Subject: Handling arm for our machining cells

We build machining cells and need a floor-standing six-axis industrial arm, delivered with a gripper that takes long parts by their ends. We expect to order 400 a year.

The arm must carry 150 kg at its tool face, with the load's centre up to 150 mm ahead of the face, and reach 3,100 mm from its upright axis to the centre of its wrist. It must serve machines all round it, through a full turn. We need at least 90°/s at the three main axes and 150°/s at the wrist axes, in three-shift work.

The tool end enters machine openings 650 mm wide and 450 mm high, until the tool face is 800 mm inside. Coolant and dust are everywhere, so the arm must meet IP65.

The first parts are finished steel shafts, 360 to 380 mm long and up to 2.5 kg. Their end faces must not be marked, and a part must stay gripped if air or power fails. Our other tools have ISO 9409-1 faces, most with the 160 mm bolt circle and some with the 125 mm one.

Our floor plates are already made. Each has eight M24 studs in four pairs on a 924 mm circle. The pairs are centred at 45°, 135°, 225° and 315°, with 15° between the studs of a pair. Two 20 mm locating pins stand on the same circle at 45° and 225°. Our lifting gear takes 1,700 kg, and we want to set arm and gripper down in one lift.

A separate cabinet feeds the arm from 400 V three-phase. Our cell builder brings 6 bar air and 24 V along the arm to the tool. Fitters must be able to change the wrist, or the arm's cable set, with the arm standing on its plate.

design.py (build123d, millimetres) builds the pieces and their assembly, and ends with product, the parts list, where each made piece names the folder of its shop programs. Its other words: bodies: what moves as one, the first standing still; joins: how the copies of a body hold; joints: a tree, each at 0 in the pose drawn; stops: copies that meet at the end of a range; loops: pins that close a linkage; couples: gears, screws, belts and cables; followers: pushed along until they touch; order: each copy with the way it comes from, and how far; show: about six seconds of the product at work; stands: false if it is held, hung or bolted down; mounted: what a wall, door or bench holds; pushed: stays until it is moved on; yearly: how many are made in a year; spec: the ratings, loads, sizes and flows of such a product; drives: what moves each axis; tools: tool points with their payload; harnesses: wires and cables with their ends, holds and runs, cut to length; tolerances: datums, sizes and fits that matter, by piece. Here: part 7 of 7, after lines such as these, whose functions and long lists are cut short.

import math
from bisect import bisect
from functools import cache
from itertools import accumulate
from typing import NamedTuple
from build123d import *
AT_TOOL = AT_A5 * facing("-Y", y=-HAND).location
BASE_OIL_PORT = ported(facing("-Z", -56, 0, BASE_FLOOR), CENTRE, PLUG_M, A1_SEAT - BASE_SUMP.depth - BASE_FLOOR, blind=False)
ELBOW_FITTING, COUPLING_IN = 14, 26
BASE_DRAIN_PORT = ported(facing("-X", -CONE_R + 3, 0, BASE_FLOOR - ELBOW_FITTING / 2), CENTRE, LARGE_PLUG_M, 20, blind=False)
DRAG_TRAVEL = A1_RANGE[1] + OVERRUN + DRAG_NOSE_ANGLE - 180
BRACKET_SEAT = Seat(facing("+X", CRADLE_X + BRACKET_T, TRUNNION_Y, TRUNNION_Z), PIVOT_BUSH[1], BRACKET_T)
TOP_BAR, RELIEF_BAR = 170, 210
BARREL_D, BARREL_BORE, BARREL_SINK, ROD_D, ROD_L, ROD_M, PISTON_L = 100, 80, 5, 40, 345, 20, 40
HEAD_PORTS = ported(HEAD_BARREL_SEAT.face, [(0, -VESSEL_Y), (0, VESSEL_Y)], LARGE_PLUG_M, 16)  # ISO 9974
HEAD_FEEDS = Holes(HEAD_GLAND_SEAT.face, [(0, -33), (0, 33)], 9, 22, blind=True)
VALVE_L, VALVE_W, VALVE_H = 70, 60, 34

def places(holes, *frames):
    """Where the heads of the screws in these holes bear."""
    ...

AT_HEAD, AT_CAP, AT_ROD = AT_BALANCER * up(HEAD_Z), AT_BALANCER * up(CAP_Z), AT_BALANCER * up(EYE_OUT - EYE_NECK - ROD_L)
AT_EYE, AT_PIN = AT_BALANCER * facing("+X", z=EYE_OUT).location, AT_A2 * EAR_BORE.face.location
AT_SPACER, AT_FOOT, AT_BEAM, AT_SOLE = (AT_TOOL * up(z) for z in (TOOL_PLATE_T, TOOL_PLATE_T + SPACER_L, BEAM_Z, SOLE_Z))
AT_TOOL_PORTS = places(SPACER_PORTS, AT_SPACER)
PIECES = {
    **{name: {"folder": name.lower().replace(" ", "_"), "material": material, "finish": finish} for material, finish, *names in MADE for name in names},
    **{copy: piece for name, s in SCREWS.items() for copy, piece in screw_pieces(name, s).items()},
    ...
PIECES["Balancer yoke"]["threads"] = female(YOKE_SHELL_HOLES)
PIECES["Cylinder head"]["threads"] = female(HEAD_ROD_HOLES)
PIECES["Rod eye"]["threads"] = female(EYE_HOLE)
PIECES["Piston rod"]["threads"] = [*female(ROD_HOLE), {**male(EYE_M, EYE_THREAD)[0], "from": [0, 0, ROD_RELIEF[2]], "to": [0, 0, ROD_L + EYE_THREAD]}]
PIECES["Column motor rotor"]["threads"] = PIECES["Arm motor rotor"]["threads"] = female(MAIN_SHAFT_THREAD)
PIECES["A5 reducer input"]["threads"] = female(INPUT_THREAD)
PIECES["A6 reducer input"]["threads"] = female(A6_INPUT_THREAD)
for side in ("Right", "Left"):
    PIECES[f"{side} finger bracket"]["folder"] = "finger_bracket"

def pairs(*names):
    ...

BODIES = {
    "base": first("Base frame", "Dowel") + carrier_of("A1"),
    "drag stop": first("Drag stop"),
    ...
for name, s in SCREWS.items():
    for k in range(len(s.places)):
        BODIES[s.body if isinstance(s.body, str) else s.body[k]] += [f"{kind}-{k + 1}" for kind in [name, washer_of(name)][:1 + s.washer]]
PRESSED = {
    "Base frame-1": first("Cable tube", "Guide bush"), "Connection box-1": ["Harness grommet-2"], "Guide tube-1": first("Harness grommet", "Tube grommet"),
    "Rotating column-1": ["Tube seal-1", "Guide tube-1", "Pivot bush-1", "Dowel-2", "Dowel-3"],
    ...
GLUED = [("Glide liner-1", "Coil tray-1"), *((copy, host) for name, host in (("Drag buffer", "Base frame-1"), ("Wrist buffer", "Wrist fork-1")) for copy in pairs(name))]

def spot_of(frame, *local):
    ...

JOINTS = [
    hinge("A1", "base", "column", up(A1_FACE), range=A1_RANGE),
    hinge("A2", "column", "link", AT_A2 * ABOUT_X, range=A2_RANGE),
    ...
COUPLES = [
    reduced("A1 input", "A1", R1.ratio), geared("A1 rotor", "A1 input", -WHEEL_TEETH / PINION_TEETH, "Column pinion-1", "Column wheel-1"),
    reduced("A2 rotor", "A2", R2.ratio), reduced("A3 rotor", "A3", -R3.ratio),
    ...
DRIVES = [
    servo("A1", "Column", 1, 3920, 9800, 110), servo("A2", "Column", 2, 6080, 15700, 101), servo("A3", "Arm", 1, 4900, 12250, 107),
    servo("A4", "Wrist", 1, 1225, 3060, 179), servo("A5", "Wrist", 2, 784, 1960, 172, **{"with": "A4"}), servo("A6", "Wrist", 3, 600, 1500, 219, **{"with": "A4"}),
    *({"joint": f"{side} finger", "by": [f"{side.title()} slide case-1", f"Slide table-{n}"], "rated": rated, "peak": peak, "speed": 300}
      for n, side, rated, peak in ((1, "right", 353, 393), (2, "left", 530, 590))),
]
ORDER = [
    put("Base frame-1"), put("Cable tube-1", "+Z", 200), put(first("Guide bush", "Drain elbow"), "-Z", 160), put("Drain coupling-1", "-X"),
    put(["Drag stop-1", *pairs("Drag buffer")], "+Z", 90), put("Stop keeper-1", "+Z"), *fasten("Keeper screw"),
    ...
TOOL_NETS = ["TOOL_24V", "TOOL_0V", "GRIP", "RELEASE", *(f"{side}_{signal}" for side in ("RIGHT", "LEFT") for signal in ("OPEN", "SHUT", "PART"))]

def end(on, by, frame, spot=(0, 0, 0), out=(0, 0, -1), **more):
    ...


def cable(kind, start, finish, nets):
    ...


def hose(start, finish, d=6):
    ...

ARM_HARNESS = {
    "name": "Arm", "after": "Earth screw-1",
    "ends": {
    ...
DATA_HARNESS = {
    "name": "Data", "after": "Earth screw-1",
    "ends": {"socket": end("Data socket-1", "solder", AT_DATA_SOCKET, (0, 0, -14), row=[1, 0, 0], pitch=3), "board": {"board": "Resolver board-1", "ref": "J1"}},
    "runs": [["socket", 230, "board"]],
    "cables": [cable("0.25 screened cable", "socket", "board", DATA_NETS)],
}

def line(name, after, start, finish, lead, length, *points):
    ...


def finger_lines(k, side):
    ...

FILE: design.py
HARNESSES = [
    ARM_HARNESS, DATA_HARNESS, *finger_lines(0, "Right"), *finger_lines(1, "Left"),
    line("A1 drain", "Drain coupling-1", end("Drain elbow-1", "fitting", BASE_OIL_PORT.face.location, (-ELBOW_FITTING, 0, ELBOW_FITTING / 2), (-1, 0, 0)),
         end("Drain coupling-1", "fitting", BASE_DRAIN_PORT.face.location, (0, 0, -COUPLING_IN)), hose("a", "b", 8), 335),
    line("Tool air", "Foot screw-1", end("Air inlet-1", "fitting", AT_TOOL_PORTS[0], (0, 0, -17)), end("Valve block-1", "fitting", AT_SOLE, (-14, 0, -VALVE_H)), hose("a", "b"), 370),
    line("Tool signals", "Foot screw-1", end("Tool socket-1", "lead", AT_TOOL_PORTS[1], (0, 0, -17)), end("Valve block-1", "M12 12", AT_SOLE, (14, 0, -VALVE_H), fitted_in_place=True),
         cable("0.14 cable", "a", "b", TOOL_NETS), 255),
]

product = {
    "name": "Six-axis industrial arm, 150 kg, 3100 mm, with beam gripper",
    "yearly": 400,
    "pieces": PIECES,
    "bodies": BODIES,
    "joins": [*([copy, host, "press"] for host, fitted in PRESSED.items() for copy in fitted), *([copy, host, "glue"] for copy, host in GLUED)],
    "joints": JOINTS,
    "loops": [{"between": ["balancer rod", "link"], "at": spot_of(AT_EYE), "axis": [1, 0, 0]}],
    "stops": [*({"joint": joint["name"], "at": limit, "between": drive["by"]}
                for drive in DRIVES[6:] for joint in JOINTS if joint["name"] == drive["joint"] for limit in joint["range"]),
              *({"joint": "drag stop", "at": limit, "between": ["Drag stop-1", copy]} for limit, copy in zip((DRAG_TRAVEL, -DRAG_TRAVEL), pairs("Drag buffer")))],
    "followers": [{"joint": "drag stop", "between": ["Drag stop-1", "Rotating column-1"], "pushed": True}],
    "couples": COUPLES,
    "drives": DRIVES,
    "tools": [{"on": "Tool flange-1", "at": spot_of(AT_TOOL), "payload_kg": 150}],
    "harnesses": HARNESSES,
    "order": ORDER,
    # The bracket is lined up on a mandrel through both trunnion seats, and its dowel holes are reamed through the cradle.
    "tolerances": {"together": [["Rotating column", "Trunnion bracket"]]},
    "show": [
        {"move": {"A1": 45, "A2": 42, "A3": -2, "A5": 50, "A6": 45, "left finger": -35}, "seconds": 1.4},
        {"move": {"right finger": 40, "left finger": 5}, "seconds": 0.4},
        {"move": {"A1": 0, "A2": -15, "A3": -15, "A4": 90, "A5": 30, "A6": -90}, "seconds": 1.4},
        {"move": {"A1": -70, "A2": 30, "A3": -10, "A4": 180, "A5": -70, "A6": -180}, "seconds": 1.4},
        {"move": {"right finger": 0, "left finger": -35}, "seconds": 0.4},
        {"move": {"A1": 0, "A2": 0, "A3": 0, "A4": 0, "A5": 0, "A6": 0, "left finger": 0}, "seconds": 1.6},
    ],
    "stands": False,
    "mounted": ["Base frame-1"],
    "spec": {
        "grams": 1_310_000,
        "volts": 400,
        "ip": 65,  # flanges and wrist covers are bedded in liquid gasket, and all gears run in oil; neither is drawn
        "mates": [["Tool flange-1", "PCD 160"]],
        "flows": [{"of": "oil", "bar": TOP_BAR, "bore": 8, "in": spot_of(places(HEAD_FEEDS, AT_HEAD)[0], 0, 0, -2),
                   "out": spot_of(places(HEAD_PORTS, AT_HEAD)[0], 0, 0, -HEAD_PORTS.depth)}],  # from the cylinder to an accumulator
        "loads": [{"on": "Tool flange-1", "newtons": 1470}, {"in": "Cylinder barrel-1", "bar": TOP_BAR},
                  {"on": "Trunnion bracket-1", "newtons": round(TOP_BAR / 10 * math.pi / 4 * (BARREL_BORE ** 2 - ROD_D ** 2) / 2), "way": [0, -0.93, 0.36],
                   "at": spot_of(BRACKET_SEAT.face.location)}],
    },
}
